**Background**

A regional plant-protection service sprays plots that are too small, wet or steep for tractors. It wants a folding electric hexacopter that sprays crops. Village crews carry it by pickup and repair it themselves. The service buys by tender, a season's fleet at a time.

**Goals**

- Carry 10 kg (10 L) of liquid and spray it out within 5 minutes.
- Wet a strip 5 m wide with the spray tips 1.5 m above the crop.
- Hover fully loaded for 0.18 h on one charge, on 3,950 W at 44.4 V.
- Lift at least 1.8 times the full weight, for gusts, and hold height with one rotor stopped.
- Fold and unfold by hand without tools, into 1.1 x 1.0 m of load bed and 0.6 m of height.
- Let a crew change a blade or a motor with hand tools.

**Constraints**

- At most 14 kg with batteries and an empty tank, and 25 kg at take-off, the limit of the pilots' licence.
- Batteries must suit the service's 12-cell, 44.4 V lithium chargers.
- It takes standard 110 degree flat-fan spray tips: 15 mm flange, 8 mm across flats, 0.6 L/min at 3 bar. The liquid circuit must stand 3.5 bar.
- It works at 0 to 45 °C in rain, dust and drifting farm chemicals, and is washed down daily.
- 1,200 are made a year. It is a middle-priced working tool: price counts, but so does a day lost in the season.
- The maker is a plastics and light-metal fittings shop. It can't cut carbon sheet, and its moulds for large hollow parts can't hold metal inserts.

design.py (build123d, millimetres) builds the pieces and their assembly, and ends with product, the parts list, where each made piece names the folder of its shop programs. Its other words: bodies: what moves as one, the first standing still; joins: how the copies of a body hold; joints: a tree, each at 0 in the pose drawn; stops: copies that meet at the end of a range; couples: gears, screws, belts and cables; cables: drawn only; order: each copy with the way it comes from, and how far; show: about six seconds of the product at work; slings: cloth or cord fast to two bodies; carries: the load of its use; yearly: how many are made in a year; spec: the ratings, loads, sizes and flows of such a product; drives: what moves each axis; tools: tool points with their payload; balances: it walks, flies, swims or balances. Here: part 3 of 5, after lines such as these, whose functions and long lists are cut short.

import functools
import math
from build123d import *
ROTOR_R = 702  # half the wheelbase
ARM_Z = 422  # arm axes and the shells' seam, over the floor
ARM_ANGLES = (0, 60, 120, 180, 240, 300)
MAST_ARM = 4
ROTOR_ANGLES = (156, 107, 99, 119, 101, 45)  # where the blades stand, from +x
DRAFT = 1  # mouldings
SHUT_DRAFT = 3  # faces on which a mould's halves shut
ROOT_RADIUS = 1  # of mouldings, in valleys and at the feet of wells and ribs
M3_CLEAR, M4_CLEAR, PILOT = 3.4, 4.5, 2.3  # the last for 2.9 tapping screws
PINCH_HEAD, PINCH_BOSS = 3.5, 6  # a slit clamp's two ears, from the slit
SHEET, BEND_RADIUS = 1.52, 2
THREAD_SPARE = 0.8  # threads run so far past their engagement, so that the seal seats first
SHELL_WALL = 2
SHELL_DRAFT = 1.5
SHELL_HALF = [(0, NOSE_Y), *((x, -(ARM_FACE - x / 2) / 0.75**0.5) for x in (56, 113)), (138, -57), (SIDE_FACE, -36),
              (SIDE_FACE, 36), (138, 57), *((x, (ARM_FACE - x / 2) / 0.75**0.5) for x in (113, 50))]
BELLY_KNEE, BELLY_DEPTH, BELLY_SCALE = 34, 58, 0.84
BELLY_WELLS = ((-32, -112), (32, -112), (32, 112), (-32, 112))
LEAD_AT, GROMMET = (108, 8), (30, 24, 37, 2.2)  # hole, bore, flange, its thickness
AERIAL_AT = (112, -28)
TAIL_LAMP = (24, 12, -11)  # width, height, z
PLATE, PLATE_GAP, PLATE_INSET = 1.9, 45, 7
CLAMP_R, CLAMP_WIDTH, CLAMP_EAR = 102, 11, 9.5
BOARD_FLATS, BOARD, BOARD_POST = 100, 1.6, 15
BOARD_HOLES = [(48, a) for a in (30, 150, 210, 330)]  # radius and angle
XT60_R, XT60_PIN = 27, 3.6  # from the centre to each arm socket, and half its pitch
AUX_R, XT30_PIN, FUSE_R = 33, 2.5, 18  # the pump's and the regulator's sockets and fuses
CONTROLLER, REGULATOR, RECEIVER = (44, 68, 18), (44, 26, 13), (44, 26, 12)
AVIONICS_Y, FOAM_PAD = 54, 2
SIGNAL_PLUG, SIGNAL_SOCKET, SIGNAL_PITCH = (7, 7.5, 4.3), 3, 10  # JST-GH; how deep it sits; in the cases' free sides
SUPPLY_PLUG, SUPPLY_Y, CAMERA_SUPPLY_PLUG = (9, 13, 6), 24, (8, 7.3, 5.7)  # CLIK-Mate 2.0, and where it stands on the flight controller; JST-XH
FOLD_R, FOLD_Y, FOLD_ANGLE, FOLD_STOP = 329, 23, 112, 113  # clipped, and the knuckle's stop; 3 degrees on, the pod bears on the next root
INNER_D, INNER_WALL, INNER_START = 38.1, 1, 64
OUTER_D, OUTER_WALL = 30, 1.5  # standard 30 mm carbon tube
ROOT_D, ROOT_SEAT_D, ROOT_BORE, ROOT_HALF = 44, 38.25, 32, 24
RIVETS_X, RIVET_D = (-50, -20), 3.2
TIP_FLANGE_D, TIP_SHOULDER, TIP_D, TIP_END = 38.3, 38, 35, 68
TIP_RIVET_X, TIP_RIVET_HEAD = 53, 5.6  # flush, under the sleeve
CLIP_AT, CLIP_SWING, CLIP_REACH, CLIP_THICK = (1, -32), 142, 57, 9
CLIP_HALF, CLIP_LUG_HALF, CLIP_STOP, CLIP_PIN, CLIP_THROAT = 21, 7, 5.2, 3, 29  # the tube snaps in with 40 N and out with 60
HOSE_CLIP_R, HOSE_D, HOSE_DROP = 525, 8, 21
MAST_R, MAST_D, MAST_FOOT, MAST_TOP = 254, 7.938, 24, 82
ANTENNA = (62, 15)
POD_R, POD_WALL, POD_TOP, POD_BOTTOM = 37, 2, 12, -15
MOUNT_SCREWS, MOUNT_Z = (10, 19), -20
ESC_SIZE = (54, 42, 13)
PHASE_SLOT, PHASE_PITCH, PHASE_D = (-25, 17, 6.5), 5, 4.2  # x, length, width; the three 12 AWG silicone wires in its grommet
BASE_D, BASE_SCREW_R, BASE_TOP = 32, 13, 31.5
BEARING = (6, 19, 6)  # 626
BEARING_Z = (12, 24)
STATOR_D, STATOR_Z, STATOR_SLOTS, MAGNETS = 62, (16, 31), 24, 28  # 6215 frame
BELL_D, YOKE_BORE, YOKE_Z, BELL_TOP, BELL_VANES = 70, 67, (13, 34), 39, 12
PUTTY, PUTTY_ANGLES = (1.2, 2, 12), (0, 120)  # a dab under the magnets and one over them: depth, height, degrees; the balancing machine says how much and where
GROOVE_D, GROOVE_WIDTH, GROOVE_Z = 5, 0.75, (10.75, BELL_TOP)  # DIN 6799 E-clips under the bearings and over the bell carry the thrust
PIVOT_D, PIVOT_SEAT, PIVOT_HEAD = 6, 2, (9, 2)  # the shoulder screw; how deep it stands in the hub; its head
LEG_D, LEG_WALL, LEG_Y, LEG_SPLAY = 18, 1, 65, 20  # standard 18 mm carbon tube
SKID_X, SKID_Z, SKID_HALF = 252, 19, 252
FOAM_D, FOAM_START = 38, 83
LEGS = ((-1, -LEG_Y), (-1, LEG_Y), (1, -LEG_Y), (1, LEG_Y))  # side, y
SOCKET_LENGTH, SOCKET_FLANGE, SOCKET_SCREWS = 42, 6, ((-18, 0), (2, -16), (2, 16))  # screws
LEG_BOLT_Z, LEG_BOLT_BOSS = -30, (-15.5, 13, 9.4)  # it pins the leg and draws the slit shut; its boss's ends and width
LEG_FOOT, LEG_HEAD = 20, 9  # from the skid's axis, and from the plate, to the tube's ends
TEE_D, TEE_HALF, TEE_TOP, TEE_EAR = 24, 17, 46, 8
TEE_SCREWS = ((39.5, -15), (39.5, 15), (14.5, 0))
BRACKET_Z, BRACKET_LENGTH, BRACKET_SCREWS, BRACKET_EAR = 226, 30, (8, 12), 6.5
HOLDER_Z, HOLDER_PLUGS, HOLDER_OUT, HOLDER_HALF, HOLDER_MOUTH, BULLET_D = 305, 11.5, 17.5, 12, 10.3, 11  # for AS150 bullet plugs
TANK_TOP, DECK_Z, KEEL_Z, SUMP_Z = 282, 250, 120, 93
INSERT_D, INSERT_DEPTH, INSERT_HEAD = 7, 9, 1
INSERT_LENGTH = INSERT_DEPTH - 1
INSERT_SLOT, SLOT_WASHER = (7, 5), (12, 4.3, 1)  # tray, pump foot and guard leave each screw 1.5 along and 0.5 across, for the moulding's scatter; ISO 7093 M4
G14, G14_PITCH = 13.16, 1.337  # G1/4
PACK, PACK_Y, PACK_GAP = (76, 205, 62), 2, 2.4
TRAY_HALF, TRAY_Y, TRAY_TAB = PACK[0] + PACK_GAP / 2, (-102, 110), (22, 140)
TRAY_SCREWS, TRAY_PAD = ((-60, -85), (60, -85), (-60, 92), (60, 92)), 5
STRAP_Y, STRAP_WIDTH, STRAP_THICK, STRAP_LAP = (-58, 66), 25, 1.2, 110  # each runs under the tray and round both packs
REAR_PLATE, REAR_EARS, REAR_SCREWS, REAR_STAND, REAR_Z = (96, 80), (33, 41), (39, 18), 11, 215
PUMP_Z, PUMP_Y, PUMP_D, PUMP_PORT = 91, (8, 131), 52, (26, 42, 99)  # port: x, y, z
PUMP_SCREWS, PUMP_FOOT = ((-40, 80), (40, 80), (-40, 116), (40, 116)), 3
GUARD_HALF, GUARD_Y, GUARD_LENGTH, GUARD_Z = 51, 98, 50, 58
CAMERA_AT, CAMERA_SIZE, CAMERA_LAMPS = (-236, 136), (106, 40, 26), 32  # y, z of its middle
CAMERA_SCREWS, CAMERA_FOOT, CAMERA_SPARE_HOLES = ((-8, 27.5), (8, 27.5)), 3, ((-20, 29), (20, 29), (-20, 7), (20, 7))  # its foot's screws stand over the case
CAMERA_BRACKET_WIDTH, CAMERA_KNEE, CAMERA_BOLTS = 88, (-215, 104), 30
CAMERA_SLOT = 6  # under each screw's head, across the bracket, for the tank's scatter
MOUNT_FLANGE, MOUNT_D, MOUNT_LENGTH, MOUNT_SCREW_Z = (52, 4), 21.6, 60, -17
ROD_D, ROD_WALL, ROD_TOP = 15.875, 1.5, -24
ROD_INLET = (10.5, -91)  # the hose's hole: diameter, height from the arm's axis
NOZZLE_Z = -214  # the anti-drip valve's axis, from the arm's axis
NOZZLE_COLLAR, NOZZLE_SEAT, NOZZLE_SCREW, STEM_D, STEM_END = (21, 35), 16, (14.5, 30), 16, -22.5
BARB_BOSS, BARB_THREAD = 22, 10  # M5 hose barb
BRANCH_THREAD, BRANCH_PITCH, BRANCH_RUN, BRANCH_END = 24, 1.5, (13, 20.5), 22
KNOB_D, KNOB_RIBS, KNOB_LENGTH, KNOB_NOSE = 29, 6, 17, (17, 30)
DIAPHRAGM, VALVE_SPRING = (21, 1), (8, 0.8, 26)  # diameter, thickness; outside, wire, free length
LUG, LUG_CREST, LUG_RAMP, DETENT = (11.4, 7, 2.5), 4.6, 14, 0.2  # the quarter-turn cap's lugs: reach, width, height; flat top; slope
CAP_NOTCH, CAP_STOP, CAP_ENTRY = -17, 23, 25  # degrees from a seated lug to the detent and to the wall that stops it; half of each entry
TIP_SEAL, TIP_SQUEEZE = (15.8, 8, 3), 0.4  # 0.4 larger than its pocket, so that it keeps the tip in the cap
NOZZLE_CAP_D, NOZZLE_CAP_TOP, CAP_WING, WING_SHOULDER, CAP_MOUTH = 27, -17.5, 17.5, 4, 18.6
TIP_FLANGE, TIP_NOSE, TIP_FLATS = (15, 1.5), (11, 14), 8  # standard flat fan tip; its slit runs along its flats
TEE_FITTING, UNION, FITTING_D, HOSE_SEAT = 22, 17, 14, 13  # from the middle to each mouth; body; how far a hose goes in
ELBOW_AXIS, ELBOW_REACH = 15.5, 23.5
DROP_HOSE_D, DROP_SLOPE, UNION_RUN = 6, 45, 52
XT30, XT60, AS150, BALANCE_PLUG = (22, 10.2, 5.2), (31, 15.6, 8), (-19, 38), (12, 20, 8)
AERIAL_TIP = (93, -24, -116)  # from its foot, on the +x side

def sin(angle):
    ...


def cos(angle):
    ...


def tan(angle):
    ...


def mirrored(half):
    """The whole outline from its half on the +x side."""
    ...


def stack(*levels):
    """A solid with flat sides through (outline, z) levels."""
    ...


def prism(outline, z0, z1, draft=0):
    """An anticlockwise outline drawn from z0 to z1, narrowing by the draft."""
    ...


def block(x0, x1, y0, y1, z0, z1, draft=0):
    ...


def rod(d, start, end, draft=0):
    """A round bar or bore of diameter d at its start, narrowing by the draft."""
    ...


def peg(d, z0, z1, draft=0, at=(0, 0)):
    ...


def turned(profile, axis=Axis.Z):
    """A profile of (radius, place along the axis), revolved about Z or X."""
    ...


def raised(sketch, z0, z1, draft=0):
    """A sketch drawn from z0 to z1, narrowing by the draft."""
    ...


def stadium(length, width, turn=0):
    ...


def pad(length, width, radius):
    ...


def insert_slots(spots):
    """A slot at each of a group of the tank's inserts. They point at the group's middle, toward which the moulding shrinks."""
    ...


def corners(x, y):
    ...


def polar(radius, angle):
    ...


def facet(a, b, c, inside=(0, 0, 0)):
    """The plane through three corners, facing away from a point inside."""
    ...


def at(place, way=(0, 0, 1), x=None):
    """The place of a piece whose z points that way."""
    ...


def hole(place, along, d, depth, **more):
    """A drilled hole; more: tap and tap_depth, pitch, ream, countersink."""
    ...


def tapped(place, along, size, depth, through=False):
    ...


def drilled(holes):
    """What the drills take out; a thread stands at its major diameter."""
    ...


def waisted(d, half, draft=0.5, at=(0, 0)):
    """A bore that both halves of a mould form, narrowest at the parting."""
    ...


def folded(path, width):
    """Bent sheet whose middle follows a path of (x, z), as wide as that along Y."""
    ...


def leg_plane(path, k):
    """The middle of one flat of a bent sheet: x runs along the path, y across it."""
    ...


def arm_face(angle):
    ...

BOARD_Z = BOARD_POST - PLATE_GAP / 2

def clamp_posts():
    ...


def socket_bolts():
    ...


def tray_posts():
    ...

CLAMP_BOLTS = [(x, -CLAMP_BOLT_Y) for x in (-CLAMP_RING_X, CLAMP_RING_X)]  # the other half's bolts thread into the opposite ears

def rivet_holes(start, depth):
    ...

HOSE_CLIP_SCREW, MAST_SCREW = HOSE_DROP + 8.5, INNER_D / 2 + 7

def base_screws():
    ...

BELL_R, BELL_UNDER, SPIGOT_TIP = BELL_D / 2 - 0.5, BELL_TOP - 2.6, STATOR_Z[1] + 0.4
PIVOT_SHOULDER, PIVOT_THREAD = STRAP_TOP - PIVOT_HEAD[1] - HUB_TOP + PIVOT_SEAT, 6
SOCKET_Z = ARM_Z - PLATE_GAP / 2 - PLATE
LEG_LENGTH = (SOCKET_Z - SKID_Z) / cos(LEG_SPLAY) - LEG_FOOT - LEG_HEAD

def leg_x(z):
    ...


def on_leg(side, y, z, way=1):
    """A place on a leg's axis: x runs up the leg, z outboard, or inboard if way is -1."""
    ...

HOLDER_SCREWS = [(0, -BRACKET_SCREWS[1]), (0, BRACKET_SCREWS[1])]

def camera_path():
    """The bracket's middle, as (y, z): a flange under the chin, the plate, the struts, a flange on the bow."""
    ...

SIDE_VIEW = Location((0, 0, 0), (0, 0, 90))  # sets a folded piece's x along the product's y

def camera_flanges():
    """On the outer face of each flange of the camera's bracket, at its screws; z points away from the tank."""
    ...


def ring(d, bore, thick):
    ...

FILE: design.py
def make_battery_pad():
    with BuildPart() as foam:
        with BuildSketch():
            with Locations((0, PACK_Y)):
                RectangleRounded(2 * PACK[0], PACK[1] - 1, 5)
            with Locations(*TRAY_SCREWS):
                Circle(SLOT_WASHER[0] / 2 + 2, mode=Mode.SUBTRACT)
        extrude(amount=TRAY_PAD)
    return foam.part


REAR_PATH = [(-REAR_PLATE[0] / 2, -REAR_STAND + 1.5), (-REAR_PLATE[0] / 2, SHEET / 2), (REAR_PLATE[0] / 2, SHEET / 2), (REAR_PLATE[0] / 2, -REAR_STAND + 1.5)]


def make_rear_plate():
    """The mount for an obstacle radar."""
    x, y = REAR_EARS
    with BuildPart() as plate:
        add(folded(REAR_PATH, REAR_PLATE[1]))
        with BuildSketch():
            with Locations(*corners(x, y)):
                Circle(5.5)
        extrude(amount=SHEET)
        with BuildSketch():
            with Locations(*corners(x, y + 1)):
                Circle(2)
            with GridLocations(56, 0, 2, 1):
                SlotOverall(46, 7, rotation=90)
            with Locations(*corners(*REAR_SCREWS)):
                SlotOverall(14, M4_CLEAR, rotation=90)
            with Locations(*corners(20, 29), (-19, 0), (19, 0)):
                Circle(1.5)
        extrude(amount=SHEET, mode=Mode.SUBTRACT)
    return plate.part


GUARD_TOP = KEEL_Z - INSERT_HEAD - PUMP_FOOT - SHEET / 2
GUARD_PATH = [(-33, GUARD_TOP), (-GUARD_HALF, GUARD_TOP), (-GUARD_HALF, GUARD_Z), (GUARD_HALF, GUARD_Z), (GUARD_HALF, GUARD_TOP), (33, GUARD_TOP)]


def make_pump_guard():
    with BuildPart() as guard:
        add(folded(GUARD_PATH, GUARD_LENGTH))
        with BuildSketch(leg_plane(GUARD_PATH, 1), leg_plane(GUARD_PATH, 3)):
            RectangleRounded(40, GUARD_LENGTH - 14, 3)
        with BuildSketch(leg_plane(GUARD_PATH, 2)):
            with GridLocations(0, 33, 1, 2):
                RectangleRounded(88, 11, 3)
            RectangleRounded(88, 12, 3)
        with BuildSketch(Plane.XY.offset(GUARD_TOP)):
            add(insert_slots([(x, y - GUARD_Y) for x, y in PUMP_SCREWS]))
        extrude(amount=SHEET, both=True, mode=Mode.SUBTRACT)
    return guard.part


def camera_seat():
    """The front of the bracket's plate, behind the camera; z points forward."""
    face = Plane(SIDE_VIEW * leg_plane(camera_path(), 1).location)
    front = face.z_dir if face.z_dir.Y < 0 else -face.z_dir
    return Plane(face.origin + face.x_dir * ((CAMERA_AT[1] - 3 - face.origin.Z) / face.x_dir.Z) + front * SHEET / 2, x_dir=(1, 0, 0), z_dir=front)


def make_camera_bracket():
    path, back = camera_path(), SIDE_VIEW.inverse()
    with BuildPart() as bracket:
        add(folded(path, CAMERA_BRACKET_WIDTH))
        with BuildSketch(leg_plane(path, 0)):
            SlotOverall(48, 5, rotation=90)
        with BuildSketch(leg_plane(path, 2)):
            RectangleRounded(32, CAMERA_BRACKET_WIDTH - 14, 3)
        with BuildSketch(*(Plane((back * p).position, x_dir=(0, 1, 0), z_dir=Plane(back * p).z_dir) for p in camera_flanges())):
            SlotOverall(CAMERA_SLOT, M4_CLEAR)
        with BuildSketch(Plane(back * camera_seat().location)):
            with Locations(*CAMERA_SCREWS):
                Circle(2.1)  # M3 self-clinching nuts
            with Locations(*CAMERA_SPARE_HOLES):
                Circle(1.25)
        extrude(amount=SHEET + 0.3, both=True, mode=Mode.SUBTRACT)
    return bracket.part


# ---------------------------------------------------------------- drop rods and nozzles

ROD_END = NOZZLE_Z + NOZZLE_SEAT


def mount_moulding():
    (d, thick), r = MOUNT_FLANGE, MOUNT_D / 2
    with BuildPart() as mount:
        add(turned([(0, 0), (d / 2, 0), (d / 2, -thick), (r + 2, -thick), (r + 1.8, -12), (r, -13), (r - 0.6, -MOUNT_LENGTH), (0, -MOUNT_LENGTH)]))
        fillet(mount.edges().filter_by(GeomType.CIRCLE).filter_by_position(Axis.Z, -thick, -thick).sort_by(SortBy.RADIUS)[0], thick / 2)
        with PolarLocations(0, 4):
            add(stack(([(r, -1.2), (d / 2 - 3, -1.2), (d / 2 - 3, 1.2), (r, 1.2)], -thick), ([(r, -1), (r + 3.5, -1), (r + 3.5, 1), (r, 1)], -11)))
        fillet(mount.edges(Select.NEW), ROOT_RADIUS)
        add([waisted(ROD_D - 0.5, MOUNT_LENGTH / 2).moved(Pos(0, 0, -MOUNT_LENGTH / 2)), *(peg(M3_CLEAR, -thick, 0, at=spot) for spot in corners(*MOUNT_SCREWS))],
            mode=Mode.SUBTRACT)
    return mount.part


def mount_holes():
    return [hole((0, 0, -MOUNT_LENGTH), (0, 0, 1), 15.5, MOUNT_LENGTH + 8, ream=16), hole((0, -MOUNT_D / 2, MOUNT_SCREW_Z), (0, 1, 0), 3.1, 6)]


def make_rod_mount():
    with BuildPart() as mount:
        add(mount_moulding())
        add(drilled(mount_holes()), mode=Mode.SUBTRACT)
    return mount.part


def rod_holes():
    return [hole((0, -ROD_D / 2, MOUNT_Z + MOUNT_SCREW_Z), (0, 1, 0), 2.3, 4), hole((-ROD_D / 2, 0, ROD_INLET[1]), (1, 0, 0), ROD_INLET[0], 7.5)]


def make_drop_rod():
    with BuildPart() as tube:
        with BuildSketch(Plane.XY.offset(ROD_END)):
            Circle(ROD_D / 2)
            Circle(ROD_D / 2 - ROD_WALL, mode=Mode.SUBTRACT)
        extrude(amount=ROD_TOP - ROD_END)
        add(drilled(rod_holes()), mode=Mode.SUBTRACT)
    return tube.part


def nozzle_passages():
    """What the three slides form. The inlet leads to the ring round the valve's seat; past the diaphragm the liquid runs down the middle to the tip."""
    top, x = NOZZLE_COLLAR[1], -BRANCH_END
    valve = turned([(4.6, x), (8.6, x), (8.3, -6.2), (4.9, -6.2)], Axis.X) + rod(6.4, (x, 0, 0), (3, 0, 0), 0.6)
    valve += block(-2.4, 2.4, 5, 7.9, 0, 12, 0.6).moved(at((-9, 0, 0), (1, 0, 0), (0, 1, 0)))
    inlet = peg(ROD_D + 0.35, top, NOZZLE_SEAT, 0.5) + peg(13, NOZZLE_SEAT, NOZZLE_SEAT - 1.5, DRAFT) - peg(10.3, NOZZLE_SEAT - 2, BARB_BOSS, DRAFT)
    inlet += peg(4, BARB_BOSS + 1, 5.5, 0.5)
    inlet += block(7, 70, -0.7, 0.7, top, NOZZLE_SEAT + 4, 0.5)
    outlet = peg(10, STEM_END, -8, DRAFT) + peg(5.6, -9, 0, DRAFT)
    return inlet, valve, outlet


def nozzle_moulding():
    (collar, top), (reach, width, height), (ear_x, ear_z) = NOZZLE_COLLAR, LUG, NOZZLE_SCREW
    with BuildPart() as body:
        add(turned([(0, STEM_END), (CAP_MOUTH / 2 - 0.25, STEM_END), (CAP_MOUTH / 2 - 0.25, NOZZLE_CAP_TOP + 0.8), (collar / 2, NOZZLE_CAP_TOP + 0.8),
                    (collar / 2, NOZZLE_CAP_TOP + 2.3), (STEM_D / 2, NOZZLE_CAP_TOP + 3.5), (STEM_D / 2, -10), (7, -9),
                    (7, NOZZLE_SEAT - 4.5), (collar / 2 + 1, NOZZLE_SEAT - 2.5), (collar / 2 + 1, NOZZLE_SEAT),
                    (collar / 2, NOZZLE_SEAT + 1), (collar / 2, top), (0, top)]))
        add(turned([(0, -BRANCH_END), (11, -BRANCH_END), (11, -BRANCH_RUN[1]), (BRANCH_THREAD / 2, 1 - BRANCH_RUN[1]), (BRANCH_THREAD / 2, -BRANCH_RUN[0]), (10.6, -12),
                    (10.6, -5), (7, -2), (0, -2)], Axis.X))
        with BuildSketch(mode=Mode.PRIVATE) as ear:
            with Locations((ear_x - 3, ear_z)):
                SlotOverall(14, 8)
        add([raised(ear.sketch, 0, depth, DRAFT).moved(Plane.XZ.location) for depth in (PINCH_HEAD, -PINCH_BOSS)])
        shoulder = STEM_END + height - (width - LUG_CREST) / 2 * tan(LUG_RAMP)
        lugs = prism(mirrored([(width / 2, STEM_END), (width / 2, shoulder), (LUG_CREST / 2, STEM_END + height)]), -reach, reach)
        add(lugs.moved(Plane.YZ.location) & peg(2 * reach, STEM_END, 0))
        add(nozzle_passages(), mode=Mode.SUBTRACT)
    return body.part


def nozzle_holes():
    x, z = NOZZLE_SCREW
    return [hole((x, -PINCH_HEAD, z), (0, 1, 0), 1.7, PINCH_HEAD + PINCH_BOSS + 2), hole((x, -PINCH_HEAD, z), (0, 1, 0), 2.4, PINCH_HEAD + 0.3),
            tapped((0, 0, BARB_BOSS), (0, 0, -1), 5, BARB_THREAD + 0.5)]


def make_nozzle_body():
    with BuildPart() as body:
        add(nozzle_moulding())
        add(drilled(nozzle_holes()), mode=Mode.SUBTRACT)
    return body.part


KNOB_MOUTH = 13.5  # from the nozzle's axis
KNOB_SHOULDER = BRANCH_END + 0.8 * DIAPHRAGM[1] - KNOB_MOUTH
KNOB_FLOOR = KNOB_NOSE[1] - 2.4


def knob_body():
    nose, length = KNOB_NOSE
    with BuildPart() as knob:
        add(turned([(0, 0), (KNOB_D / 2, 0), (KNOB_D / 2 - 0.2, KNOB_SHOULDER + 2.5), (nose / 2 + 2.5, KNOB_LENGTH), (nose / 2, KNOB_LENGTH + 1), (nose / 2 - 0.2, length - 1),
                    (nose / 2 - 1.2, length), (0, length)]))
        with PolarLocations(0, KNOB_RIBS, 30):
            add(block(nose / 2 - 1, KNOB_D / 2 + 2, -1.4, 1.4, 0, KNOB_LENGTH + 0.5, DRAFT))
    return knob.part


def knob_room():
    r = BRANCH_THREAD / 2 - 0.54 * BRANCH_PITCH
    return turned([(0, 0), (r + 0.09, 0), (r, KNOB_SHOULDER), (8.6, KNOB_SHOULDER), (8.3, KNOB_SHOULDER + 4), (5.6, KNOB_LENGTH - 1), (5.3, KNOB_FLOOR), (0.6, KNOB_FLOOR),
                   (0.6, KNOB_NOSE[1]), (0, KNOB_NOSE[1])])  # vented behind the diaphragm


def make_drip_knob():
    with BuildPart() as knob:
        add(knob_body())
        add([knob_room(), peg(BRANCH_THREAD, 0, BRANCH_RUN[1] + THREAD_SPARE - KNOB_MOUTH)], mode=Mode.SUBTRACT)
    return knob.part


def make_diaphragm():
    with BuildPart() as disc:
        Cylinder(DIAPHRAGM[0] / 2, DIAPHRAGM[1], align=(Align.CENTER, Align.CENTER, Align.MIN))
    return disc.part


PLUNGER = ((0, 0), (5, 0), (8.1, 0.6), (8.1, 1.8), (3.1, 1.8), (2.9, 6), (1.6, 6), (1.4, 1.8), (0, 1.8))


def make_valve_plunger():
    with BuildPart() as plunger:
        add(turned(PLUNGER))
    return plunger.part


SPRING_START = BRANCH_END + DIAPHRAGM[1] + PLUNGER[3][1]
SPRING_LENGTH = round(KNOB_MOUTH + KNOB_FLOOR - SPRING_START, 2)


def make_valve_spring():
    d, wire, _ = VALVE_SPRING
    return ring(d, d - 2 * wire, SPRING_LENGTH)


TIP_TOP = STEM_END - TIP_SEAL[2] + TIP_SQUEEZE
NOZZLE_CAP_FLOOR = TIP_TOP - TIP_FLANGE[1]

def sector(r0, r1, middle, half, z0, z1, draft=0):
    """A piece of a ring, so many degrees to each side of its middle."""
    with BuildSketch() as sketch:
        with BuildLine():
            outer, inner = CenterArc((0, 0), r1, middle - half, 2 * half), CenterArc((0, 0), r0, middle - half, 2 * half)
            Line(outer @ 0, inner @ 0)
            Line(outer @ 1, inner @ 1)
        make_face()
    return raised(sketch.sketch, z0, z1, draft)


def cap_windows():
    """Under the two ledges that catch the lugs; the mould forms them from below. From its entry each lug rides down a ramp, over the detent and into a notch against a wall."""
    ledge, start, r = STEM_END + LUG[2], CAP_ENTRY - 94, LUG[0] - 1

    def window(end, top):
        """It leans where it opens into the cap's mouth and into an entry."""
        low = NOZZLE_CAP_FLOOR - 2.1
        room = sector(CAP_MOUTH / 2 - 1, LUG[0] + 0.5, (start + end) / 2, (end - start) / 2, low, top, DRAFT)
        entry = Plane((0, 0, low), z_dir=(*polar(cos(SHUT_DRAFT), start - 90), sin(SHUT_DRAFT)))
        return room.split(entry, Keep.BOTTOM) - peg(CAP_MOUTH - 0.2, top, low, SHUT_DRAFT)

    def radial(angle, z):
        return facet((0, 0, z), (*polar(r, angle), z), (*polar(r, angle - 45), z + 0.7), (0, 0, NOZZLE_CAP_FLOOR))

    with BuildPart() as way:
        add(window(CAP_STOP, ledge + 0.6))
        above = block(-20, 20, -20, 20, ledge - DETENT, ledge + 1).split(radial(CAP_NOTCH - 5, ledge - DETENT), Keep.TOP)
        add(above - sector(5, 15, (CAP_NOTCH + 45) / 2, (45 - CAP_NOTCH) / 2, ledge - 1, ledge), mode=Mode.SUBTRACT)
    return [way.part.rotate(Axis.Z, a) for a in (0, 180)]


def cap_mouth():
    entries = [sector(5, LUG[0] + 0.5, a, CAP_ENTRY, NOZZLE_CAP_TOP, STEM_END - 0.4, DRAFT) for a in (90, 270)]
    pockets = [sector(CAP_MOUTH / 2, LUG[0] + 0.3, a, CAP_ENTRY - 9, STEM_END, NOZZLE_CAP_FLOOR, DRAFT) for a in (90, 270)]
    return peg(CAP_MOUTH, NOZZLE_CAP_TOP, STEM_END - 0.4, DRAFT).fuse(*entries, *pockets, peg(TIP_FLANGE[0] + 0.4, STEM_END, NOZZLE_CAP_FLOOR, DRAFT))


def stop_pockets():
    """They core the cap from below, behind the walls that stop the lugs."""
    return [sector(CAP_MOUTH / 2, LUG[0] + 0.3, CAP_STOP + a, 13, NOZZLE_CAP_FLOOR - 2.1, STEM_END - 1.6, DRAFT) for a in (25, 205)]


def wing_shoulders():
    r, top = NOZZLE_CAP_D / 2 + 0.3, NOZZLE_CAP_TOP
    section = [(r, top), (CAP_WING - 0.5, top - WING_SHOULDER), (CAP_WING + 40, top - WING_SHOULDER), (CAP_WING + 40, top + 1), (r, top + 1)]
    shoulder = prism(section, -3, 3).moved(Plane.YZ.location) & block(-2.5, 2.5, 0, CAP_WING + 39, top + 1, top - WING_SHOULDER - 1, SHUT_DRAFT)
    return [shoulder.rotate(Axis.Z, a) for a in (0, 180)]


def make_nozzle_cap():
    """Its slot keys the tip's flats, so that the fan lies along X when the cap is on its stop."""
    under, end = NOZZLE_CAP_FLOOR - 2, NOZZLE_CAP_FLOOR - 11
    with BuildPart() as cap:
        add(peg(NOZZLE_CAP_D + 0.4, NOZZLE_CAP_TOP, under, DRAFT))
        add(peg(STEM_D - 0.5, under, end, DRAFT) & block(-10, 10, -TIP_FLATS / 2 - 2.2, TIP_FLATS / 2 + 2.2, under, end, DRAFT))
        add(block(-1.5, 1.5, -CAP_WING, CAP_WING, NOZZLE_CAP_TOP, end + 1, DRAFT))
        slot = peg(TIP_NOSE[0] + 0.5, NOZZLE_CAP_FLOOR, end, 0.6) & block(-10, 10, -TIP_FLATS / 2 - 0.2, TIP_FLATS / 2 + 0.2, NOZZLE_CAP_FLOOR, end, 0.6)
        add([cap_mouth(), *cap_windows(), *stop_pockets(), *wing_shoulders(), slot], mode=Mode.SUBTRACT)
    return cap.part


def make_tip_seal():
    return ring(*TIP_SEAL)


# ---------------------------------------------------------------- standard parts and bought units


def screw(head, d, length, key, socket=None):
    """A screw's head as a profile from its seat up; the shank points down."""
    top = head[-1][1]
    with BuildPart() as part:
        add(turned([(0, -length), (0.38 * d, -length), (d / 2, 0.12 * d - length), *head, (0, top)]))
        with BuildSketch(Plane.XY.offset(top)):
            RegularPolygon(key / 2, 6, major_radius=False)
        extrude(amount=-(socket or 0.35 * d), mode=Mode.SUBTRACT)
    return part.part


def make_button_screw(d, length):
    """ISO 7380."""
    return screw([(d / 2, 0), (0.95 * d, 0), (0.95 * d, 0.08 * d), (0.78 * d, 0.33 * d), (0.4 * d, 0.55 * d)], d, length, {3: 2, 4: 2.5, 5: 3}[d])


def make_cap_screw(d, length):
    """ISO 4762, M3."""
    return screw([(d / 2, 0), (2.75, 0), (2.75, d - 0.3), (2.5, d)], d, length, 2.5, 1.6)


def make_shoulder_screw():
    """Its ground shoulder stands in the hub and in the strap, and takes the blade's pull; the M4 end only holds it down."""
    (head, high), r, shoulder = PIVOT_HEAD, PIVOT_D / 2 - 0.01, PIVOT_SHOULDER
    return screw([(2, -shoulder), (r - 0.1, -shoulder), (r, 0.1 - shoulder), (r, 0), (head / 2, 0), (head / 2, high - 0.3), (head / 2 - 0.3, high)], 4, shoulder + PIVOT_THREAD, 3, 1.8)


def make_wave_washer(d, bore, thick, height):
    """Three waves, pressed down to their fitted height."""
    def section(angle):
        z = (height - thick) * (1 - cos(3 * angle)) / 2
        return Wire.make_polygon([(*polar(r, angle), z + up) for r, up in ((bore / 2, 0), (d / 2, 0), (d / 2, thick), (bore / 2, thick))])
    with BuildPart() as washer:
        with PolarLocations(0, 3):
            add(Solid.make_loft([section(angle) for angle in range(0, 121, 10)]))
    return washer.part


def make_tapping_screw(d, length):
    with BuildPart() as part:
        add(turned([(0, -length), (0.1 * d, -length), (d / 2, 0.8 * d - length), (d / 2, 0), (0.95 * d, 0), (0.95 * d, 0.48 * d), (0.62 * d, 0.83 * d), (0, 0.83 * d)]))
        with Locations((0, 0, 0.83 * d)), PolarLocations(0, 2, angular_range=180):
            Box(d, 0.2 * d, 0.8 * d, mode=Mode.SUBTRACT)
    return part.part


def make_nut(d, flats, thick, collar=0):
    """ISO 10511 with a collar, ISO 4035 without."""
    with BuildPart() as nut:
        with BuildSketch():
            RegularPolygon(flats / 2, 6, major_radius=False)
        extrude(amount=thick)
        if collar:
            add(peg(0.94 * flats, thick, thick + collar, 14))
        Hole(d / 2)
    return nut.part


def make_clinch_nut():
    return turned([(1.5, -0.9), (2.1, -0.9), (2.1, 0), (3.15, 0), (3.15, 1.5), (1.5, 1.5)])


def make_rivet():
    r, grip = RIVET_D / 2, ROOT_D / 2 - INNER_D / 2 + INNER_WALL + 0.1
    return turned([(0.8, 1.3), (2.2, 1), (3.35, 0.45), (3.35, 0), (r, 0), (r, -grip), (2.2, -grip - 0.8), (1.7, -grip - 2.6), (0.8, -grip - 2.6)])


def make_flush_rivet():
    r, head, grip = RIVET_D / 2, TIP_RIVET_HEAD / 2, (TIP_D - 0.6 - OUTER_D) / 2 + OUTER_WALL + 0.1
    return turned([(0.8, 0), (head, 0), (r, r - head), (r, -grip), (2.2, -grip - 0.8), (1.7, -grip - 2.6), (0.8, -grip - 2.6)])


def make_o_ring(bore, cord):
    with BuildPart() as seal:
        Torus((bore + cord) / 2, cord / 2)
    return seal.part


def make_tank_insert():
    # Its knurl is 0.4 larger than the pocket and melts its way in; it holds about 1 kN
    r = INSERT_D / 2
    return turned([(2, INSERT_HEAD), (4.5, INSERT_HEAD), (4.5, 0), (r, 0), (r, 0.6 - INSERT_LENGTH), (r - 0.3, -INSERT_LENGTH), (2, -INSERT_LENGTH)])


def make_spring_pin():
    """ISO 8752, 3 x 40: 3.4 across when free, so it presses on its holes."""
    r = CLIP_PIN / 2 + 0.05
    with BuildPart() as pin:
        add(turned([(r - 0.6, 0), (r - 0.3, 0), (r, 0.6), (r, 39.4), (r - 0.3, 40), (r - 0.6, 40)]))
        add(block(-0.18, 0.18, -r, 0, 0, 40), mode=Mode.SUBTRACT)
    return pin.part


def make_grommet(size, panel, ways):
    hole_d, bore, flange, thick = size
    with BuildPart() as grommet:
        add([peg(flange, 0, -thick), peg(flange, panel, panel + thick)])
        fillet(grommet.edges().filter_by(GeomType.CIRCLE), 0.4 * thick)
        add(peg(hole_d, 0, panel))
        add([peg(bore, -thick, 0.5), peg(bore, panel - 0.5, panel + thick)], mode=Mode.SUBTRACT)
        add([peg(d, 0, panel, at=(x, y)) for x, y, d in ways], mode=Mode.SUBTRACT)
    return grommet.part


def make_e_clip():
    with BuildPart() as clip:
        add(ring(11, GROOVE_D, 0.7))
        add(block(0, 6, -2.05, 2.05, 0, 1), mode=Mode.SUBTRACT)
    return clip.part


def make_bearing_inner():
    r, w = BEARING[0] / 2, BEARING[2]
    return turned([(r, 0), (5.1, 0), (5.1, w / 2 - 1.2), (4.4, w / 2 - 1.2), (4.4, w / 2 + 1.2), (5.1, w / 2 + 1.2), (5.1, w), (r, w)])


def make_bearing_outer():
    r, w = BEARING[1] / 2, BEARING[2]
    balls = [(5.15, w / 2 + 1.17), (4.45, w / 2 + 1.17), (4.45, w / 2 - 1.17), (5.15, w / 2 - 1.17)]
    return turned([(5.15, 0.3), (7.6, 0.3), (7.6, 0), (r, 0), (r, w), (7.6, w), (7.6, w - 0.3), (5.15, w - 0.3), *balls])


def make_stator():
    low, high = STATOR_Z
    with BuildPart() as stator:
        with BuildSketch(Plane.XY.offset(low)):
            Circle(STATOR_D / 2)
            Circle(BASE_D / 2, mode=Mode.SUBTRACT)
            with PolarLocations(STATOR_D / 2 - 5, STATOR_SLOTS, 180 / STATOR_SLOTS):
                Rectangle(12, 1.2, mode=Mode.SUBTRACT)
        extrude(amount=high - low)
        with BuildSketch(Plane.XY.offset(low - 2)):
            with PolarLocations(STATOR_D / 2 - 6, STATOR_SLOTS):
                Rectangle(8, 4)  # the windings' heads
        extrude(amount=high - low + 4)
    return stator.part


def make_magnet_ring():
    with BuildPart() as rotor:
        add(ring(BELL_D, YOKE_BORE, YOKE_Z[1] - YOKE_Z[0]).moved(Pos(0, 0, YOKE_Z[0])))
        with BuildSketch(Plane.XY.offset(STATOR_Z[0])):
            with PolarLocations(YOKE_BORE / 2 - 0.9, MAGNETS):
                Rectangle(2.2, 5.6)
        extrude(amount=STATOR_Z[1] - STATOR_Z[0])
        add(peg(YOKE_BORE + 0.6, YOKE_Z[1], YOKE_Z[1] - 0.4, 45), mode=Mode.SUBTRACT)  # lead-in
    return rotor.part


def make_balancing_putty():
    depth, height, angle = PUTTY
    return sector(YOKE_BORE / 2 - depth, YOKE_BORE / 2, 0, angle / 2, 0, height)


def make_speed_controller():
    length, width, height = ESC_SIZE
    with BuildPart() as esc:
        add(raised(pad(length, width, 6), 0, height - 4))  # potted board and transistors
        add([rod(8, (-14, y, height - 4), (6, y, height - 4)) for y in (6, 15)])  # capacitors
        add(block(-length / 2, -length / 2 + 8, -9, 9, 0, height))  # the leads' ends
    return esc.part


def socket(size, angle, along=0, plug="Signal plug"):
    """A plug and its place in a case, by the angle of the side and the place along it; x points out."""
    return plug, Rot(0, 0, angle) * Pos(size[angle % 180 // 90] / 2 - SIGNAL_SOCKET, along, 4)


PLUGS = {"Signal plug": SIGNAL_PLUG, "Supply plug": SUPPLY_PLUG, "Camera supply plug": CAMERA_SUPPLY_PLUG}  # none goes into another's socket
ROW = [SIGNAL_PITCH * n - 27 for n in range(5)]
FEEDS = {"main": (0, 1), "spare": (180, -1)}  # the flight controller's two supplies: angle of the side, and sign of x
SOCKETS = {  # what each lead reaches
    "Flight controller": {**{lead: socket(CONTROLLER, 0, y) for lead, y in zip(("receiver", 6, 1, 2, "lamp"), ROW)},
                          **{lead: socket(CONTROLLER, 180, -y) for lead, y in zip(("pump", 5, 4, 3, "antenna"), ROW)},
                          **{feed: socket(CONTROLLER, angle, side * SUPPLY_Y, "Supply plug") for feed, (angle, side) in FEEDS.items()}},
    "Regulator": {**{feed: socket(REGULATOR, angle, 0, "Supply plug") for feed, (angle, _) in FEEDS.items()}, "camera": socket(REGULATOR, 90, 12, "Camera supply plug")},
    "Receiver": {"controller": socket(RECEIVER, 0), "camera": socket(RECEIVER, 270)}}


def make_case(size, piece):
    """A flight controller, regulator or receiver. Its sockets grip their plugs by 0.04."""
    with BuildPart() as case:
        add(raised(pad(*size[:2], 3), 0, size[2]))
        chamfer(case.edges().group_by(Axis.Z)[-1], 1.5)
        for plug, place in SOCKETS[piece].values():
            length, width, height = PLUGS[plug]
            add(make_plug((length, width - 0.04, height)).moved(place), mode=Mode.SUBTRACT)
    return case.part


def make_foam_pad(size):
    with BuildPart() as foam:
        Box(size[0] - 4, size[1] - 4, FOAM_PAD, align=(Align.CENTER, Align.CENTER, Align.MIN))
    return foam.part


def make_plug(size, key=1):
    """A mated pair along +x, keyed by two bevelled edges toward +y, or toward -y if key is -1. An XT plug has its minus pole on that side."""
    length, width, height = size
    with BuildPart() as plug:
        Box(length, width, height, align=(Align.MIN, Align.CENTER, Align.MIN))
        chamfer(plug.edges().filter_by(Axis.X).group_by(Axis((0, 0, 0), (0, key, 0)))[-1], height / 4)
        add(block(length / 2 - 0.3, length / 2 + 0.3, -width, width, height - 0.4, height), mode=Mode.SUBTRACT)
    return plug.part


def make_bullet_plug():
    (start, end), r = AS150, BULLET_D / 2
    return turned([(0, start), (r - 0.6, start), (r + 0.6, start + 3), (r + 0.6, -HOLDER_HALF - 0.1), (r - 0.2, -HOLDER_HALF - 0.1), (r - 0.2, HOLDER_HALF + 0.1),
                   (r + 0.6, HOLDER_HALF + 0.1), (r + 0.6, end - 12), (r - 1.5, end), (0, end)])


def make_sealed_plug(d, length):
    """A mated in-line pair along z: two moulded backs, and the ribbed nut that draws them onto an O-ring."""
    r, nut = d / 2, length / 8
    half = [(r - 0.5, nut), (r - 1.3, nut), (r - 1.3, 0.32 * length), (0.72 * r, length / 2), (0, length / 2)]
    with BuildPart() as plug:
        add(turned([*((radius, -z) for radius, z in reversed(half)), *half]))
        with PolarLocations(r - 0.5, 12):
            Box(1, 1, 1.6 * nut)
    return plug.part


def make_tail_lamp():
    width, height, _ = TAIL_LAMP
    with BuildPart() as lamp:
        add(raised(stadium(width - 0.5, height - 0.5), 0, -8))
        add(raised(stadium(width + 2, height + 2), 0, 0.8, 30))
    return lamp.part


def make_antenna():
    d, height = ANTENNA
    with BuildPart() as puck:
        with BuildSketch(Plane.XZ):
            with BuildLine():
                Polyline((22, height - 1.5), (21, height - 1.5), (20.5, height - 0.8), (0, height), (0, 0), (21, 0))
                Spline((21, 0), (d / 2, 0.45 * height), (22, height - 1.5), tangents=((1, 0.1), (-1, 0.25)))
            make_face()
        revolve(axis=Axis.Z)
        add(rod(6, (0, 20, 6.5), (0, d / 2 + 3, 6.5)))
    return puck.part


def make_aerial():
    knuckle = Vector(0, 0, -10)
    tip = Vector(math.hypot(*AERIAL_TIP[:2]), 0, AERIAL_TIP[2])
    with BuildPart() as aerial:
        add([peg(6, 0, 8), peg(10, 0, -8), Solid.make_sphere(5.3).moved(Pos(knuckle)), rod(9.6, knuckle, tip, 1)])
    return aerial.part


def make_pack():
    width, length, height = PACK
    with BuildPart() as pack:
        Box(width, length - 4, height, align=(Align.CENTER, Align.CENTER, Align.MIN))
        fillet(pack.edges().filter_by(Axis.Y), 3)
        with BuildSketch(Plane.XZ):
            with Locations((0, height / 2)):
                RectangleRounded(width - 10, height - 10, 10)
        extrude(amount=length / 2, both=True)
    return pack.part


def make_strap():
    height = SHEET + TRAY_PAD + PACK[2] - 0.2  # drawn tight
    with BuildPart() as strap:
        with BuildSketch(Plane.XZ):
            with Locations((0, height / 2)):
                RectangleRounded(2 * (TRAY_HALF + STRAP_THICK), height + 2 * STRAP_THICK, STRAP_THICK + 0.3)
                RectangleRounded(2 * TRAY_HALF, height, 0.3, mode=Mode.SUBTRACT)
            with Locations((0, height + 1.5 * STRAP_THICK)):
                Rectangle(STRAP_LAP, STRAP_THICK)
        extrude(amount=STRAP_WIDTH / 2, both=True)
    return strap.part


def make_pump():
    (front, rear), (x, y, z), top = PUMP_Y, PUMP_PORT, KEEL_Z - INSERT_HEAD
    with BuildPart() as pump:
        add(rod(PUMP_D, (0, 62, PUMP_Z), (0, rear - 3, PUMP_Z)))
        add(raised(pad(2 * x, 54, 8), 24, 62).moved(at((0, 0, PUMP_Z - 3), (0, 1, 0), (1, 0, 0))))  # diaphragm head
        add(raised(pad(30, 30, 5), front, 24).moved(at((0, 0, PUMP_Z - 8), (0, 1, 0), (1, 0, 0))))  # pressure switch
        add(peg(34, PUMP_Z - 39, PUMP_Z - 20, at=(0, y)))  # eccentric's cover
        add(block(-46, 46, 68, 123, top - PUMP_FOOT, top))
        add(block(-12, 12, 68, 123, top - 8, top))
        with BuildSketch(Plane.XY.offset(top)):
            add(insert_slots(PUMP_SCREWS))
        extrude(amount=-PUMP_FOOT, mode=Mode.SUBTRACT)
        add([rod(G14, (side * x, y, z), (side * (x - 10), y, z)) for side in (-1, 1)], mode=Mode.SUBTRACT)
        add([rod(6, (-x, y, z), (x, y, z)), rod(PUMP_D - 5.6, (0, 80, PUMP_Z), (0, rear, PUMP_Z)), rod(6.1, (0, 60, PUMP_Z), (0, 80, PUMP_Z))], mode=Mode.SUBTRACT)
    return pump.part


def make_pump_rotor():
    rear = PUMP_Y[1]
    with BuildPart() as rotor:
        add([peg(PUMP_D - 6, 80.2, rear), peg(6, 60.2, 81)])
        with Locations((0, 0, rear)), PolarLocations(14, 6):
            Cylinder(4, 6, mode=Mode.SUBTRACT)
    return rotor.part


def mouth(way, reach, start=(0, 0, 0)):
    """Where a hose leaves a push-in fitting; z points out."""
    return at(Vector(start) + Vector(way) * reach, way)


TEE_MOUTHS = [mouth(way, TEE_FITTING) for way in ((-1, 0, 0), (1, 0, 0), (0, 1, 0))]
Y_MOUTHS = [mouth((-1, 0, 0), TEE_FITTING), *(mouth((1, 0, 0), TEE_FITTING, (0, y, 0)) for y in (-7.5, 7.5))]
UNION_MOUTHS = [mouth((way, 0, 0), UNION) for way in (-1, 1)]
ELBOW_MOUTH = mouth((1, 0, 0), ELBOW_REACH, (0, 0, ELBOW_AXIS))


def hose_socket(d, depth):
    """The passage, the hose's seat and the groove that keeps the release collar."""
    return turned([(0, -depth), (d / 2 - 1, -depth), (d / 2 - 1, -HOSE_SEAT), (d / 2, -HOSE_SEAT), (d / 2, -6), (5.6, -6), (5.6, -5), (5, -5), (5, 0), (0, 0)])


def make_fitting(mouths, reach, hoses=(HOSE_D,) * 3, span=0):
    """A push-in tee, Y piece or union."""
    hub = min(6, reach - HOSE_SEAT - 0.5)
    with BuildPart() as fitting:
        Box(2 * hub, 12 + span, 12)
        for place, d in zip(mouths, hoses):
            add(turned([(0, hub - reach), (5.4, hub - reach), (5.4, -HOSE_SEAT), (FITTING_D / 2, 1 - HOSE_SEAT), (FITTING_D / 2, -2.5), (0, -2.5)]).moved(place))
            add(hose_socket(d, reach - hub + 2).moved(place), mode=Mode.SUBTRACT)
        Box(2 * hub - 3, 9 + span, 8, mode=Mode.SUBTRACT)
    return fitting.part


def make_elbow():
    with BuildPart() as elbow:
        with BuildSketch():
            RegularPolygon(8, 6, major_radius=False)
        extrude(amount=5.5)
        add([peg(G14, -7, 0), peg(FITTING_D + 1, 5.5, ELBOW_AXIS + 7.5), peg(FITTING_D, -ELBOW_REACH, -2.5).moved(ELBOW_MOUTH)])
        add([hose_socket(HOSE_D, ELBOW_REACH).moved(ELBOW_MOUTH), peg(7, -7, ELBOW_AXIS + 4)], mode=Mode.SUBTRACT)
    return elbow.part


def make_release_collar(hose=HOSE_D):
    return turned([(hose / 2 + 0.1, -6), (5.6, -6), (5.6, -5), (5, -5), (5, -2), (7, -2), (7, 0), (hose / 2 + 0.1, 0)])


def hose_along(path, d):
    with BuildPart() as hose:
        with BuildSketch(Plane(path @ 0, z_dir=path % 0)):
            Circle(d / 2)
            Circle(d / 2 - 1, mode=Mode.SUBTRACT)
        sweep(path=path)
    return hose.part


def make_hose(start, end, *through):
    """From one fitting's mouth to another's."""
    a, b = Plane(start), Plane(end)
    with BuildLine() as path:
        Line(a.origin - a.z_dir * HOSE_SEAT, a.origin + a.z_dir)
        Spline(a.origin + a.z_dir, *through, b.origin + b.z_dir, tangents=(a.z_dir, -b.z_dir))
        Line(b.origin + b.z_dir, b.origin - b.z_dir * HOSE_SEAT)
    return hose_along(path.wire(), HOSE_D)


ROD_ENTRY = at(((ROD_WALL - ROD_D) / 2, 0, ROD_INLET[1]), (sin(DROP_SLOPE), 0, cos(DROP_SLOPE)), (cos(DROP_SLOPE), 0, -sin(DROP_SLOPE)))  # x runs down the hose


def make_drop_hose():
    """From the union, in through the rod's wall and down to the nozzle's barb."""
    entry = Plane(ROD_ENTRY)
    with BuildLine() as path:
        FilletPolyline(entry.from_local_coords((UNION - HOSE_SEAT - UNION_RUN, 0, 0)), (0, 0, entry.origin.Z + entry.origin.X * tan(DROP_SLOPE)),
                       (0, 0, NOZZLE_Z + BARB_BOSS + 5), radius=3 * DROP_HOSE_D)
    return hose_along(path.wire(), DROP_HOSE_D)


def make_hose_barb():
    with BuildPart() as barb:
        with BuildSketch():
            RegularPolygon(4, 6, major_radius=False)
        extrude(amount=4)
        add([peg(5, 0, -BARB_THREAD), peg(4, 4, 7), *(peg(4.8, z, z + 3.7, 7.5) for z in (6.9, 10.6, 14.3))])
        Hole(1.25)
    return barb.part


def make_strainer():
    """Its rim is caught under the spigot."""
    with BuildPart() as cup:
        add(turned([(9.6, 0), (12.5, 0), (12.5, 1.2), (10.2, 1.2), (10.2, 11), (0, 11), (0, 10.4), (9.6, 10.4)]))
        with BuildSketch(Plane.XY.offset(10)):
            with GridLocations(2.4, 0, 5, 1):
                Rectangle(1.4, 13)
        extrude(amount=1, mode=Mode.SUBTRACT)
    return cup.part


def make_spray_tip():
    (flange, thick), (nose, length) = TIP_FLANGE, TIP_NOSE
    with BuildPart() as tip:
        add(turned([(3, 0), (flange / 2, 0), (flange / 2, -thick), (nose / 2, -thick), (nose / 2, 0.5 - thick - length), (nose / 2 - 2, -thick - length), (0.45, -thick - length),
                    (0.45, 1 - length), (3, 3 - length)]))
        add([block(-6, 6, *sorted((side * TIP_FLATS / 2, side * nose)), -thick - length, -thick) for side in (-1, 1)], mode=Mode.SUBTRACT)
        add(block(-6, 6, -0.6, 0.6, -thick - length, -length), mode=Mode.SUBTRACT)
    return tip.part


CAMERA_STAND = 10  # its foot, between bracket and case


def camera_front():
    """The camera's face as its foot sees it: it looks level."""
    return camera_seat().location.inverse() * at((0, CAMERA_AT[0] - CAMERA_SIZE[2] / 2, CAMERA_AT[1]), (0, -1, 0), (1, 0, 0))


def make_camera():
    length, height, depth = CAMERA_SIZE
    with BuildPart() as case:
        add(raised(stadium(length, height), -depth, 0))
        chamfer(case.edges().group_by(Axis.Z)[-1], 1.5)
        add(turned([(0, 0), (4, 0), (4, 1.5), (6, 1.5), (6.5, 0), (6.5, -1), (0, -1)]))  # lens hood
        add([peg(18, -2, 0, at=(x, 0)) for x in (-CAMERA_LAMPS, CAMERA_LAMPS)], mode=Mode.SUBTRACT)
    with BuildPart() as camera:
        add(case.part.moved(camera_front()))
        add(raised(pad(26, 42, 4), 0, CAMERA_FOOT).moved(Pos(0, 11)))
        add(raised(pad(22, 14, 4), 0, CAMERA_STAND + 6))
        add([peg(M3_CLEAR, 0, CAMERA_FOOT, at=spot) for spot in CAMERA_SCREWS], mode=Mode.SUBTRACT)
    return camera.part


def make_camera_lamp():
    return turned([(0, -2), (9, -2), (9, 0), (6, 0.7), (0, 1)])


def make_tie(circles):
    """A cable tie drawn tight round (x, y, diameter) circles; its head sits on the first, toward +y."""
    with BuildPart() as tie:
        for grow, mode in ((1.1, Mode.ADD), (0, Mode.SUBTRACT)):
            with BuildSketch():
                Polygon(*convex([(x + (d / 2 + grow) * cos(a) / cos(7.5), y + (d / 2 + grow) * sin(a) / cos(7.5)) for x, y, d in circles for a in range(0, 360, 15)]), align=None)
            extrude(amount=1.8, both=True, mode=mode)
        x, y, d = circles[0]
        add(block(x - 2.5, x + 2.5, y + d / 2 + 0.6, y + d / 2 + 4.5, -2.6, 2.6))
    return tie.part


def convex(points):
    """The outline round points, anticlockwise."""
    def side(run):
        kept = []
        for p in run:
            while len(kept) > 1 and (Vector(kept[-1]) - Vector(kept[-2])).cross(Vector(p) - Vector(kept[-2])).Z <= 1e-6:
                kept.pop()
            kept.append(p)
        return kept[:-1]
    return side(sorted(points)) + side(sorted(points, reverse=True))


# ---------------------------------------------------------------- where each copy stands, and how it goes in

PLACES, BODIES, JOINS, JOINTS, COUPLES, STOPS = {}, {"frame": []}, [], [], [], []
UP, DOWN, OUT, IN = (0, 0, 1), (0, 0, -1), (1, 0, 0), (-1, 0, 0)
FLIP, ALONG = Rot(180, 0, 0), at((0, 0, 0), OUT, (0, 1, 0))  # upside down; z along the arm
CENTRE = Pos(0, 0, ARM_Z)
ARMS = {k: CENTRE * Rot(0, 0, angle) for k, angle in enumerate(ARM_ANGLES, 1)}
PLATE_TOP = PLATE_GAP / 2 + PLATE
ESC_DECK = POD_BOTTOM + POD_WALL + ESC_SIZE[2] - 4


def last(piece, back=0):
    return f"{piece}-{len(PLACES[piece]) - back}"


def spot_on(place, point=(0, 0, 0)):
    return [round(v, 3) + 0 for v in (place * Pos(*point)).position]


def way_on(place, way=UP):
    return [round(v, 5) + 0 for v in (place * Pos(*way)).position - place.position]


def fit(piece, places, body="frame", way=UP, travel=30, join=None, **more):
    """Places copies of a piece, and gives the steps that put them in. way: where they come from, in their own axes; join: {piece or copy: how}."""
    steps = {}
    for place in places if isinstance(places, list) else [places]:
        PLACES.setdefault(piece, []).append(place)
        BODIES.setdefault(body, []).append(last(piece))
        JOINS.extend([last(piece), last(other) if other in PLACES else other, how] for other, how in (join or {}).items())
        steps.setdefault(tuple(way_on(place, way)), []).append(last(piece))
    return [{"put": copies, **(more if "in_place" in more or "path" in more else {"from": list(source), "travel": travel, **more})} for source, copies in steps.items()]


def unit(first, *others):
    """The parts of one bought unit go in as one."""
    return [{**first[0], "put": [copy for steps in (first, *others) for step in steps for copy in step["put"]]}]


def group(name, steps, way, travel, **more):
    return [{"group": name, "steps": steps}, {"put": ["@" + name], "from": way, "travel": travel, **more}]


def hinge(name, on, place, stops=(), **more):
    JOINTS.append({"name": name, "type": "hinge", "on": on, "moves": name, "at": spot_on(place), "axis": way_on(place), **more})
    STOPS.extend({"joint": name, "at": angle, "between": pair} for angle, pair in zip(more.get("range", ()), stops))


def screws(piece, place, spots, z, body="frame", down=False, travel=30):
    """Heads up at height z, or heads down. Every screw that is threaded in metal goes in with medium thread locker."""
    return fit(piece, [place * Pos(*spot, z) * (FLIP if down else Pos()) for spot in spots], body, travel=travel)

def inner_arm(k):
    arm, fold = ARMS[k], ARMS[k] * Pos(FOLD_R, 0)
    rivets = [fold * at(h["at"], -Vector(h["along"])) for h in rivet_holes(ROOT_D / 2, 1)]
    steps = [
        *fit("Inner tube", fold),
        *fit("Fold root", fold, way=OUT, travel=60),
        *fit("Rivet", rivets, travel=10, join={"Fold root": "crimp", "Inner tube": "crimp"}),  # set blind by their mandrels
        *fit("Rivet liner", fold * ALONG, way=DOWN, travel=270, join={"Inner tube": "glue"}),
        *fit("Transport clip", fold * at((*CLIP_AT, 0), (0, -1, 0), OUT), f"clip {k}"),
        *fit("Clip pin", fold * Pos(*CLIP_AT, -20), travel=45, join={"Fold root": "press"}),
        *fit("Collar", arm * Pos(arm_face(ARM_ANGLES[k - 1]), 0) * ALONG, way=DOWN, travel=120)]
    if k == MAST_ARM:
        mast = arm * Pos(MAST_R, 0)
        clamp = mast * at((0, 0, 0), OUT, UP)
        steps[-1:-1] = [
            *fit("Mast clamp", clamp, way=DOWN, travel=200, join={"Inner tube": "clamp"}),
            *fit("Pinch screw", clamp * at((PINCH_HEAD, -MAST_SCREW, 0), OUT)),
            *fit("Mast", mast * Pos(0, 0, MAST_FOOT), join={"Mast clamp": "glue"}),
            *fit("Mast plate", mast * Pos(0, 0, MAST_TOP), join={"Mast": "glue"}),
            *fit("Antenna", mast * Pos(0, 0, MAST_TOP + 2.5), join={"Mast plate": "glue"})]
    halves = [arm * Pos(CLAMP_R, 0) * turn for turn in (Pos(), FLIP)]
    steps += [*fit("Root clamp", halves, join={"Inner tube": "clamp"}), *(step for half in halves for step in screws("Clamp bolt", half, CLAMP_BOLTS, CLAMP_EAR))]
    lug = [last("Transport clip"), last("Fold root")]
    hinge(f"clip {k}", "frame", fold * Pos(*CLIP_AT), [lug, lug], range=[0, CLIP_SWING], holds_by=[last("Clip pin"), last("Transport clip")])
    return group(f"inner arm {k}", steps, UP, 60)


def centre_frame():
    posts = [polar(*spot) for spot in BOARD_HOLES]
    board = CENTRE * Pos(0, 0, BOARD_Z + BOARD)
    steps = [
        *fit("Bottom plate", CENTRE * Pos(0, 0, -PLATE_TOP)),
        *fit("Clinch nut", [CENTRE * Pos(*spot, -PLATE_GAP / 2) for spot in BELLY_WELLS],
             join={"Bottom plate": "press"}),  # clinched: the sheet flows into their grooves
        *screws("Board post", CENTRE, posts, -PLATE_GAP / 2),
        *screws("Post screw", CENTRE, posts, -PLATE_TOP, down=True),
        *group("power board", [
            *fit("Power board", CENTRE * Pos(0, 0, BOARD_Z)),
            *fit("Arm plug", [board * Rot(0, 0, a) * Pos(XT60_R, 0) for a in ARM_ANGLES], join={"Power board": "solder"}),
            *fit("Small plug", [board * Rot(0, 0, a) * Pos(AUX_R, 0) for a in (90, 270)], join={"Power board": "solder"})], UP, 30),
        *screws("Post screw", CENTRE, posts, BOARD_Z + BOARD)]
    steps += [
        *(step for k in ARMS for step in inner_arm(k)),
        *screws("Plate screw", CENTRE, clamp_posts(), -PLATE_TOP, down=True),
        *group("top plate", [
            *fit("Top plate", CENTRE * Pos(0, 0, PLATE_GAP / 2)),
            *fit("Plate spacer", [CENTRE * Pos(*spot, -PLATE_GAP / 2) for spot in socket_bolts()], way=DOWN),
            *screws("Plate screw", CENTRE, socket_bolts(), PLATE_TOP),
            *fit("Clinch nut", [CENTRE * Pos(*spot, PLATE_GAP / 2) * FLIP for spot in tray_posts()], join={"Top plate": "press"})], UP, 100),
        *screws("Plate screw", CENTRE, clamp_posts(), PLATE_TOP)]
    return steps


AERIALS = [CENTRE * Pos(side * AERIAL_AT[0], AERIAL_AT[1], -BELLY_DEPTH) * Rot(0, 0, math.degrees(math.atan2(AERIAL_TIP[1], side * AERIAL_TIP[0]))) for side in (-1, 1)]
TAIL = CENTRE * at((0, SHELL_HALF[-1][1] + TAIL_LAMP[2] * tan(SHELL_DRAFT), TAIL_LAMP[2]), (0, cos(SHELL_DRAFT), -sin(SHELL_DRAFT)), OUT)


def lower_shell():
    return [
        *group("belly", [
            *fit("Belly", CENTRE),
            *fit("Grommet", [CENTRE * Pos(side * LEAD_AT[0], LEAD_AT[1], -BELLY_DEPTH) for side in (-1, 1)], way=DOWN, join={"Belly": "snap"}),
            *fit("Aerial", AERIALS, way=DOWN),
            *fit("Aerial nut", [place * Pos(0, 0, SHELL_WALL) for place in AERIALS])], DOWN, 90),
        *screws("Post screw", CENTRE, BELLY_WELLS, -PLATE_TOP - SHELL_WALL, down=True, travel=45),
        *fit("Tail lamp", TAIL, travel=10, join={"Belly": "glue"}),
        *fit("Leg socket", [socket_place(*leg) for leg in LEGS], way=DOWN, travel=70),
        *screws("Socket bolt", CENTRE, socket_bolts(), -PLATE_TOP - SOCKET_FLANGE, down=True, travel=45)]


def socket_place(side, y):
    return at((side * leg_x(SOCKET_Z), y, SOCKET_Z), (-side * sin(LEG_SPLAY), 0, cos(LEG_SPLAY)), (side * cos(LEG_SPLAY), 0, sin(LEG_SPLAY)))


def landing_gear(side):
    legs = [y for s, y in LEGS if s == side]
    ends = [at((side * SKID_X, 0, SKID_Z), (0, way, 0)) for way in (-1, 1)]
    steps, skid = [], fit("Skid", ends[0] * Pos(0, 0, 3 - SKID_HALF))
    for end in ends:
        skid += [*fit("Skid foam", end * Pos(0, 0, FOAM_START), travel=180, join={"Skid": "press"}), *fit("Skid plug", end * Pos(0, 0, SKID_HALF), join={"Skid": "press"})]
    for y in legs:
        socket = f"Leg socket-{LEGS.index((side, y)) + 1}"
        steps += fit("Leg", socket_place(side, y) * Pos(0, 0, -LEG_HEAD - LEG_LENGTH), way=DOWN, travel=45, join={socket: "clamp"})
        steps += fit("Leg bolt", socket_place(side, y) * at((LEG_BOLT_BOSS[1] + 0.15, 0, LEG_BOLT_Z), OUT), travel=40)
    steps += group(f"skid {len(PLACES['Skid'])}", skid, way_on(socket_place(side, 0), DOWN), 30)
    for back, y in zip((1, 0), legs):
        outer, inner = (on_leg(side, y, SKID_Z, way) for way in (1, -1))
        tubes = {last("Leg", back): "clamp", "Skid": "clamp"}
        steps += [*fit("Inner tee half", inner, join=tubes), *fit("Outer tee half", outer, join=tubes),
                  *screws("Tee screw", outer, TEE_SCREWS[:2], TEE_EAR), *screws("Long tee screw", outer, TEE_SCREWS[2:], TEE_D / 2 + 0.5)]
    return steps


def lead_clamp(side):
    outer, leg = on_leg(side, LEG_Y, HOLDER_Z), f"Leg-{LEGS.index((side, LEG_Y)) + 1}"
    return [
        *fit("Holder strap", on_leg(side, LEG_Y, HOLDER_Z, -1), travel=12, join={leg: "clamp"}),
        *fit("Plug holder", outer, join={leg: "clamp"}),
        *screws("Holder screw", outer, HOLDER_SCREWS, BRACKET_EAR + 2),
        *(step for piece, place in zip(("Black bullet plug", "Red bullet plug"), bullets(side)) for step in fit(piece, place, way=OUT, travel=16, join={"Plug holder": "snap"}))]


def bullets(side):
    holder = on_leg(side, LEG_Y, HOLDER_Z)
    return [at(spot_on(holder, (way * HOLDER_PLUGS, 0, HOLDER_OUT)), (0, 1, 0), way_on(holder, (way, 0, 0))) for way in (-1, 1)]


def motor(k):
    pod, arm, rotor = ARMS[k] * Pos(ROTOR_R, 0), f"arm {k}", f"rotor {k}"
    spin = rotor_place(k)

    def bearing(z):
        place = pod * Pos(0, 0, z)
        return unit(fit("Bearing outer ring", place, arm, DOWN, join={"Motor base": "press"}), fit("Bearing inner ring", place, rotor))

    steps = [
        *fit("Motor base", pod, arm),
        *bearing(BEARING_Z[1]),
        *fit("Bearing spacer", pod * Pos(0, 0, BEARING_Z[0] + BEARING[2]), arm, DOWN),
        *bearing(BEARING_Z[0]),
        *fit("Stator", pod, arm, join={"Motor base": "glue"}),
        *fit("Preload washer", pod * Pos(0, 0, BEARING_Z[1] + BEARING[2]), rotor),
        *group(f"bell {k}", [  # spun on its shaft, and balanced in two planes to G6.3, 1.4 g mm
            *fit("Bell", spin, rotor),
            *fit("Magnet ring", spin, rotor, DOWN, join={"Bell": "glue"}),
            *fit("Motor shaft", spin, rotor, DOWN, 35, {"Bell": "press"}),
            *fit("Balancing putty", [spin * Rot(0, 0, a) * Pos(0, 0, z) for a, z in zip(PUTTY_ANGLES, (YOKE_Z[0] + 0.5, SPIGOT_TIP))], rotor,
                 join={"Magnet ring": "glue"}, in_place="poured")], UP, 35),
        *fit("Shim", pod * Pos(0, 0, GROOVE_Z[0] + GROOVE_WIDTH), rotor, DOWN),
        *fit("E-clip", [pod * Pos(0, 0, z + 0.025) for z in GROOVE_Z], rotor, IN, 12, {"Motor shaft": "snap"}),
        *group(f"pod top {k}", [
            *fit("Pod top", pod, arm),
            *fit("Phase grommet", pod * Pos(PHASE_SLOT[0], 0, POD_TOP - POD_WALL), arm, DOWN, join={"Pod top": "press"})], DOWN, 30),
        *screws("Base screw", pod, base_screws(), POD_TOP - POD_WALL, arm, down=True)]
    hinge(rotor, arm, pod * (Pos() if k % 2 else FLIP))
    return steps


def rotor_place(k):
    return ARMS[k] * Pos(ROTOR_R, 0) * Rot(0, 0, ROTOR_ANGLES[k - 1] - ARM_ANGLES[k - 1])
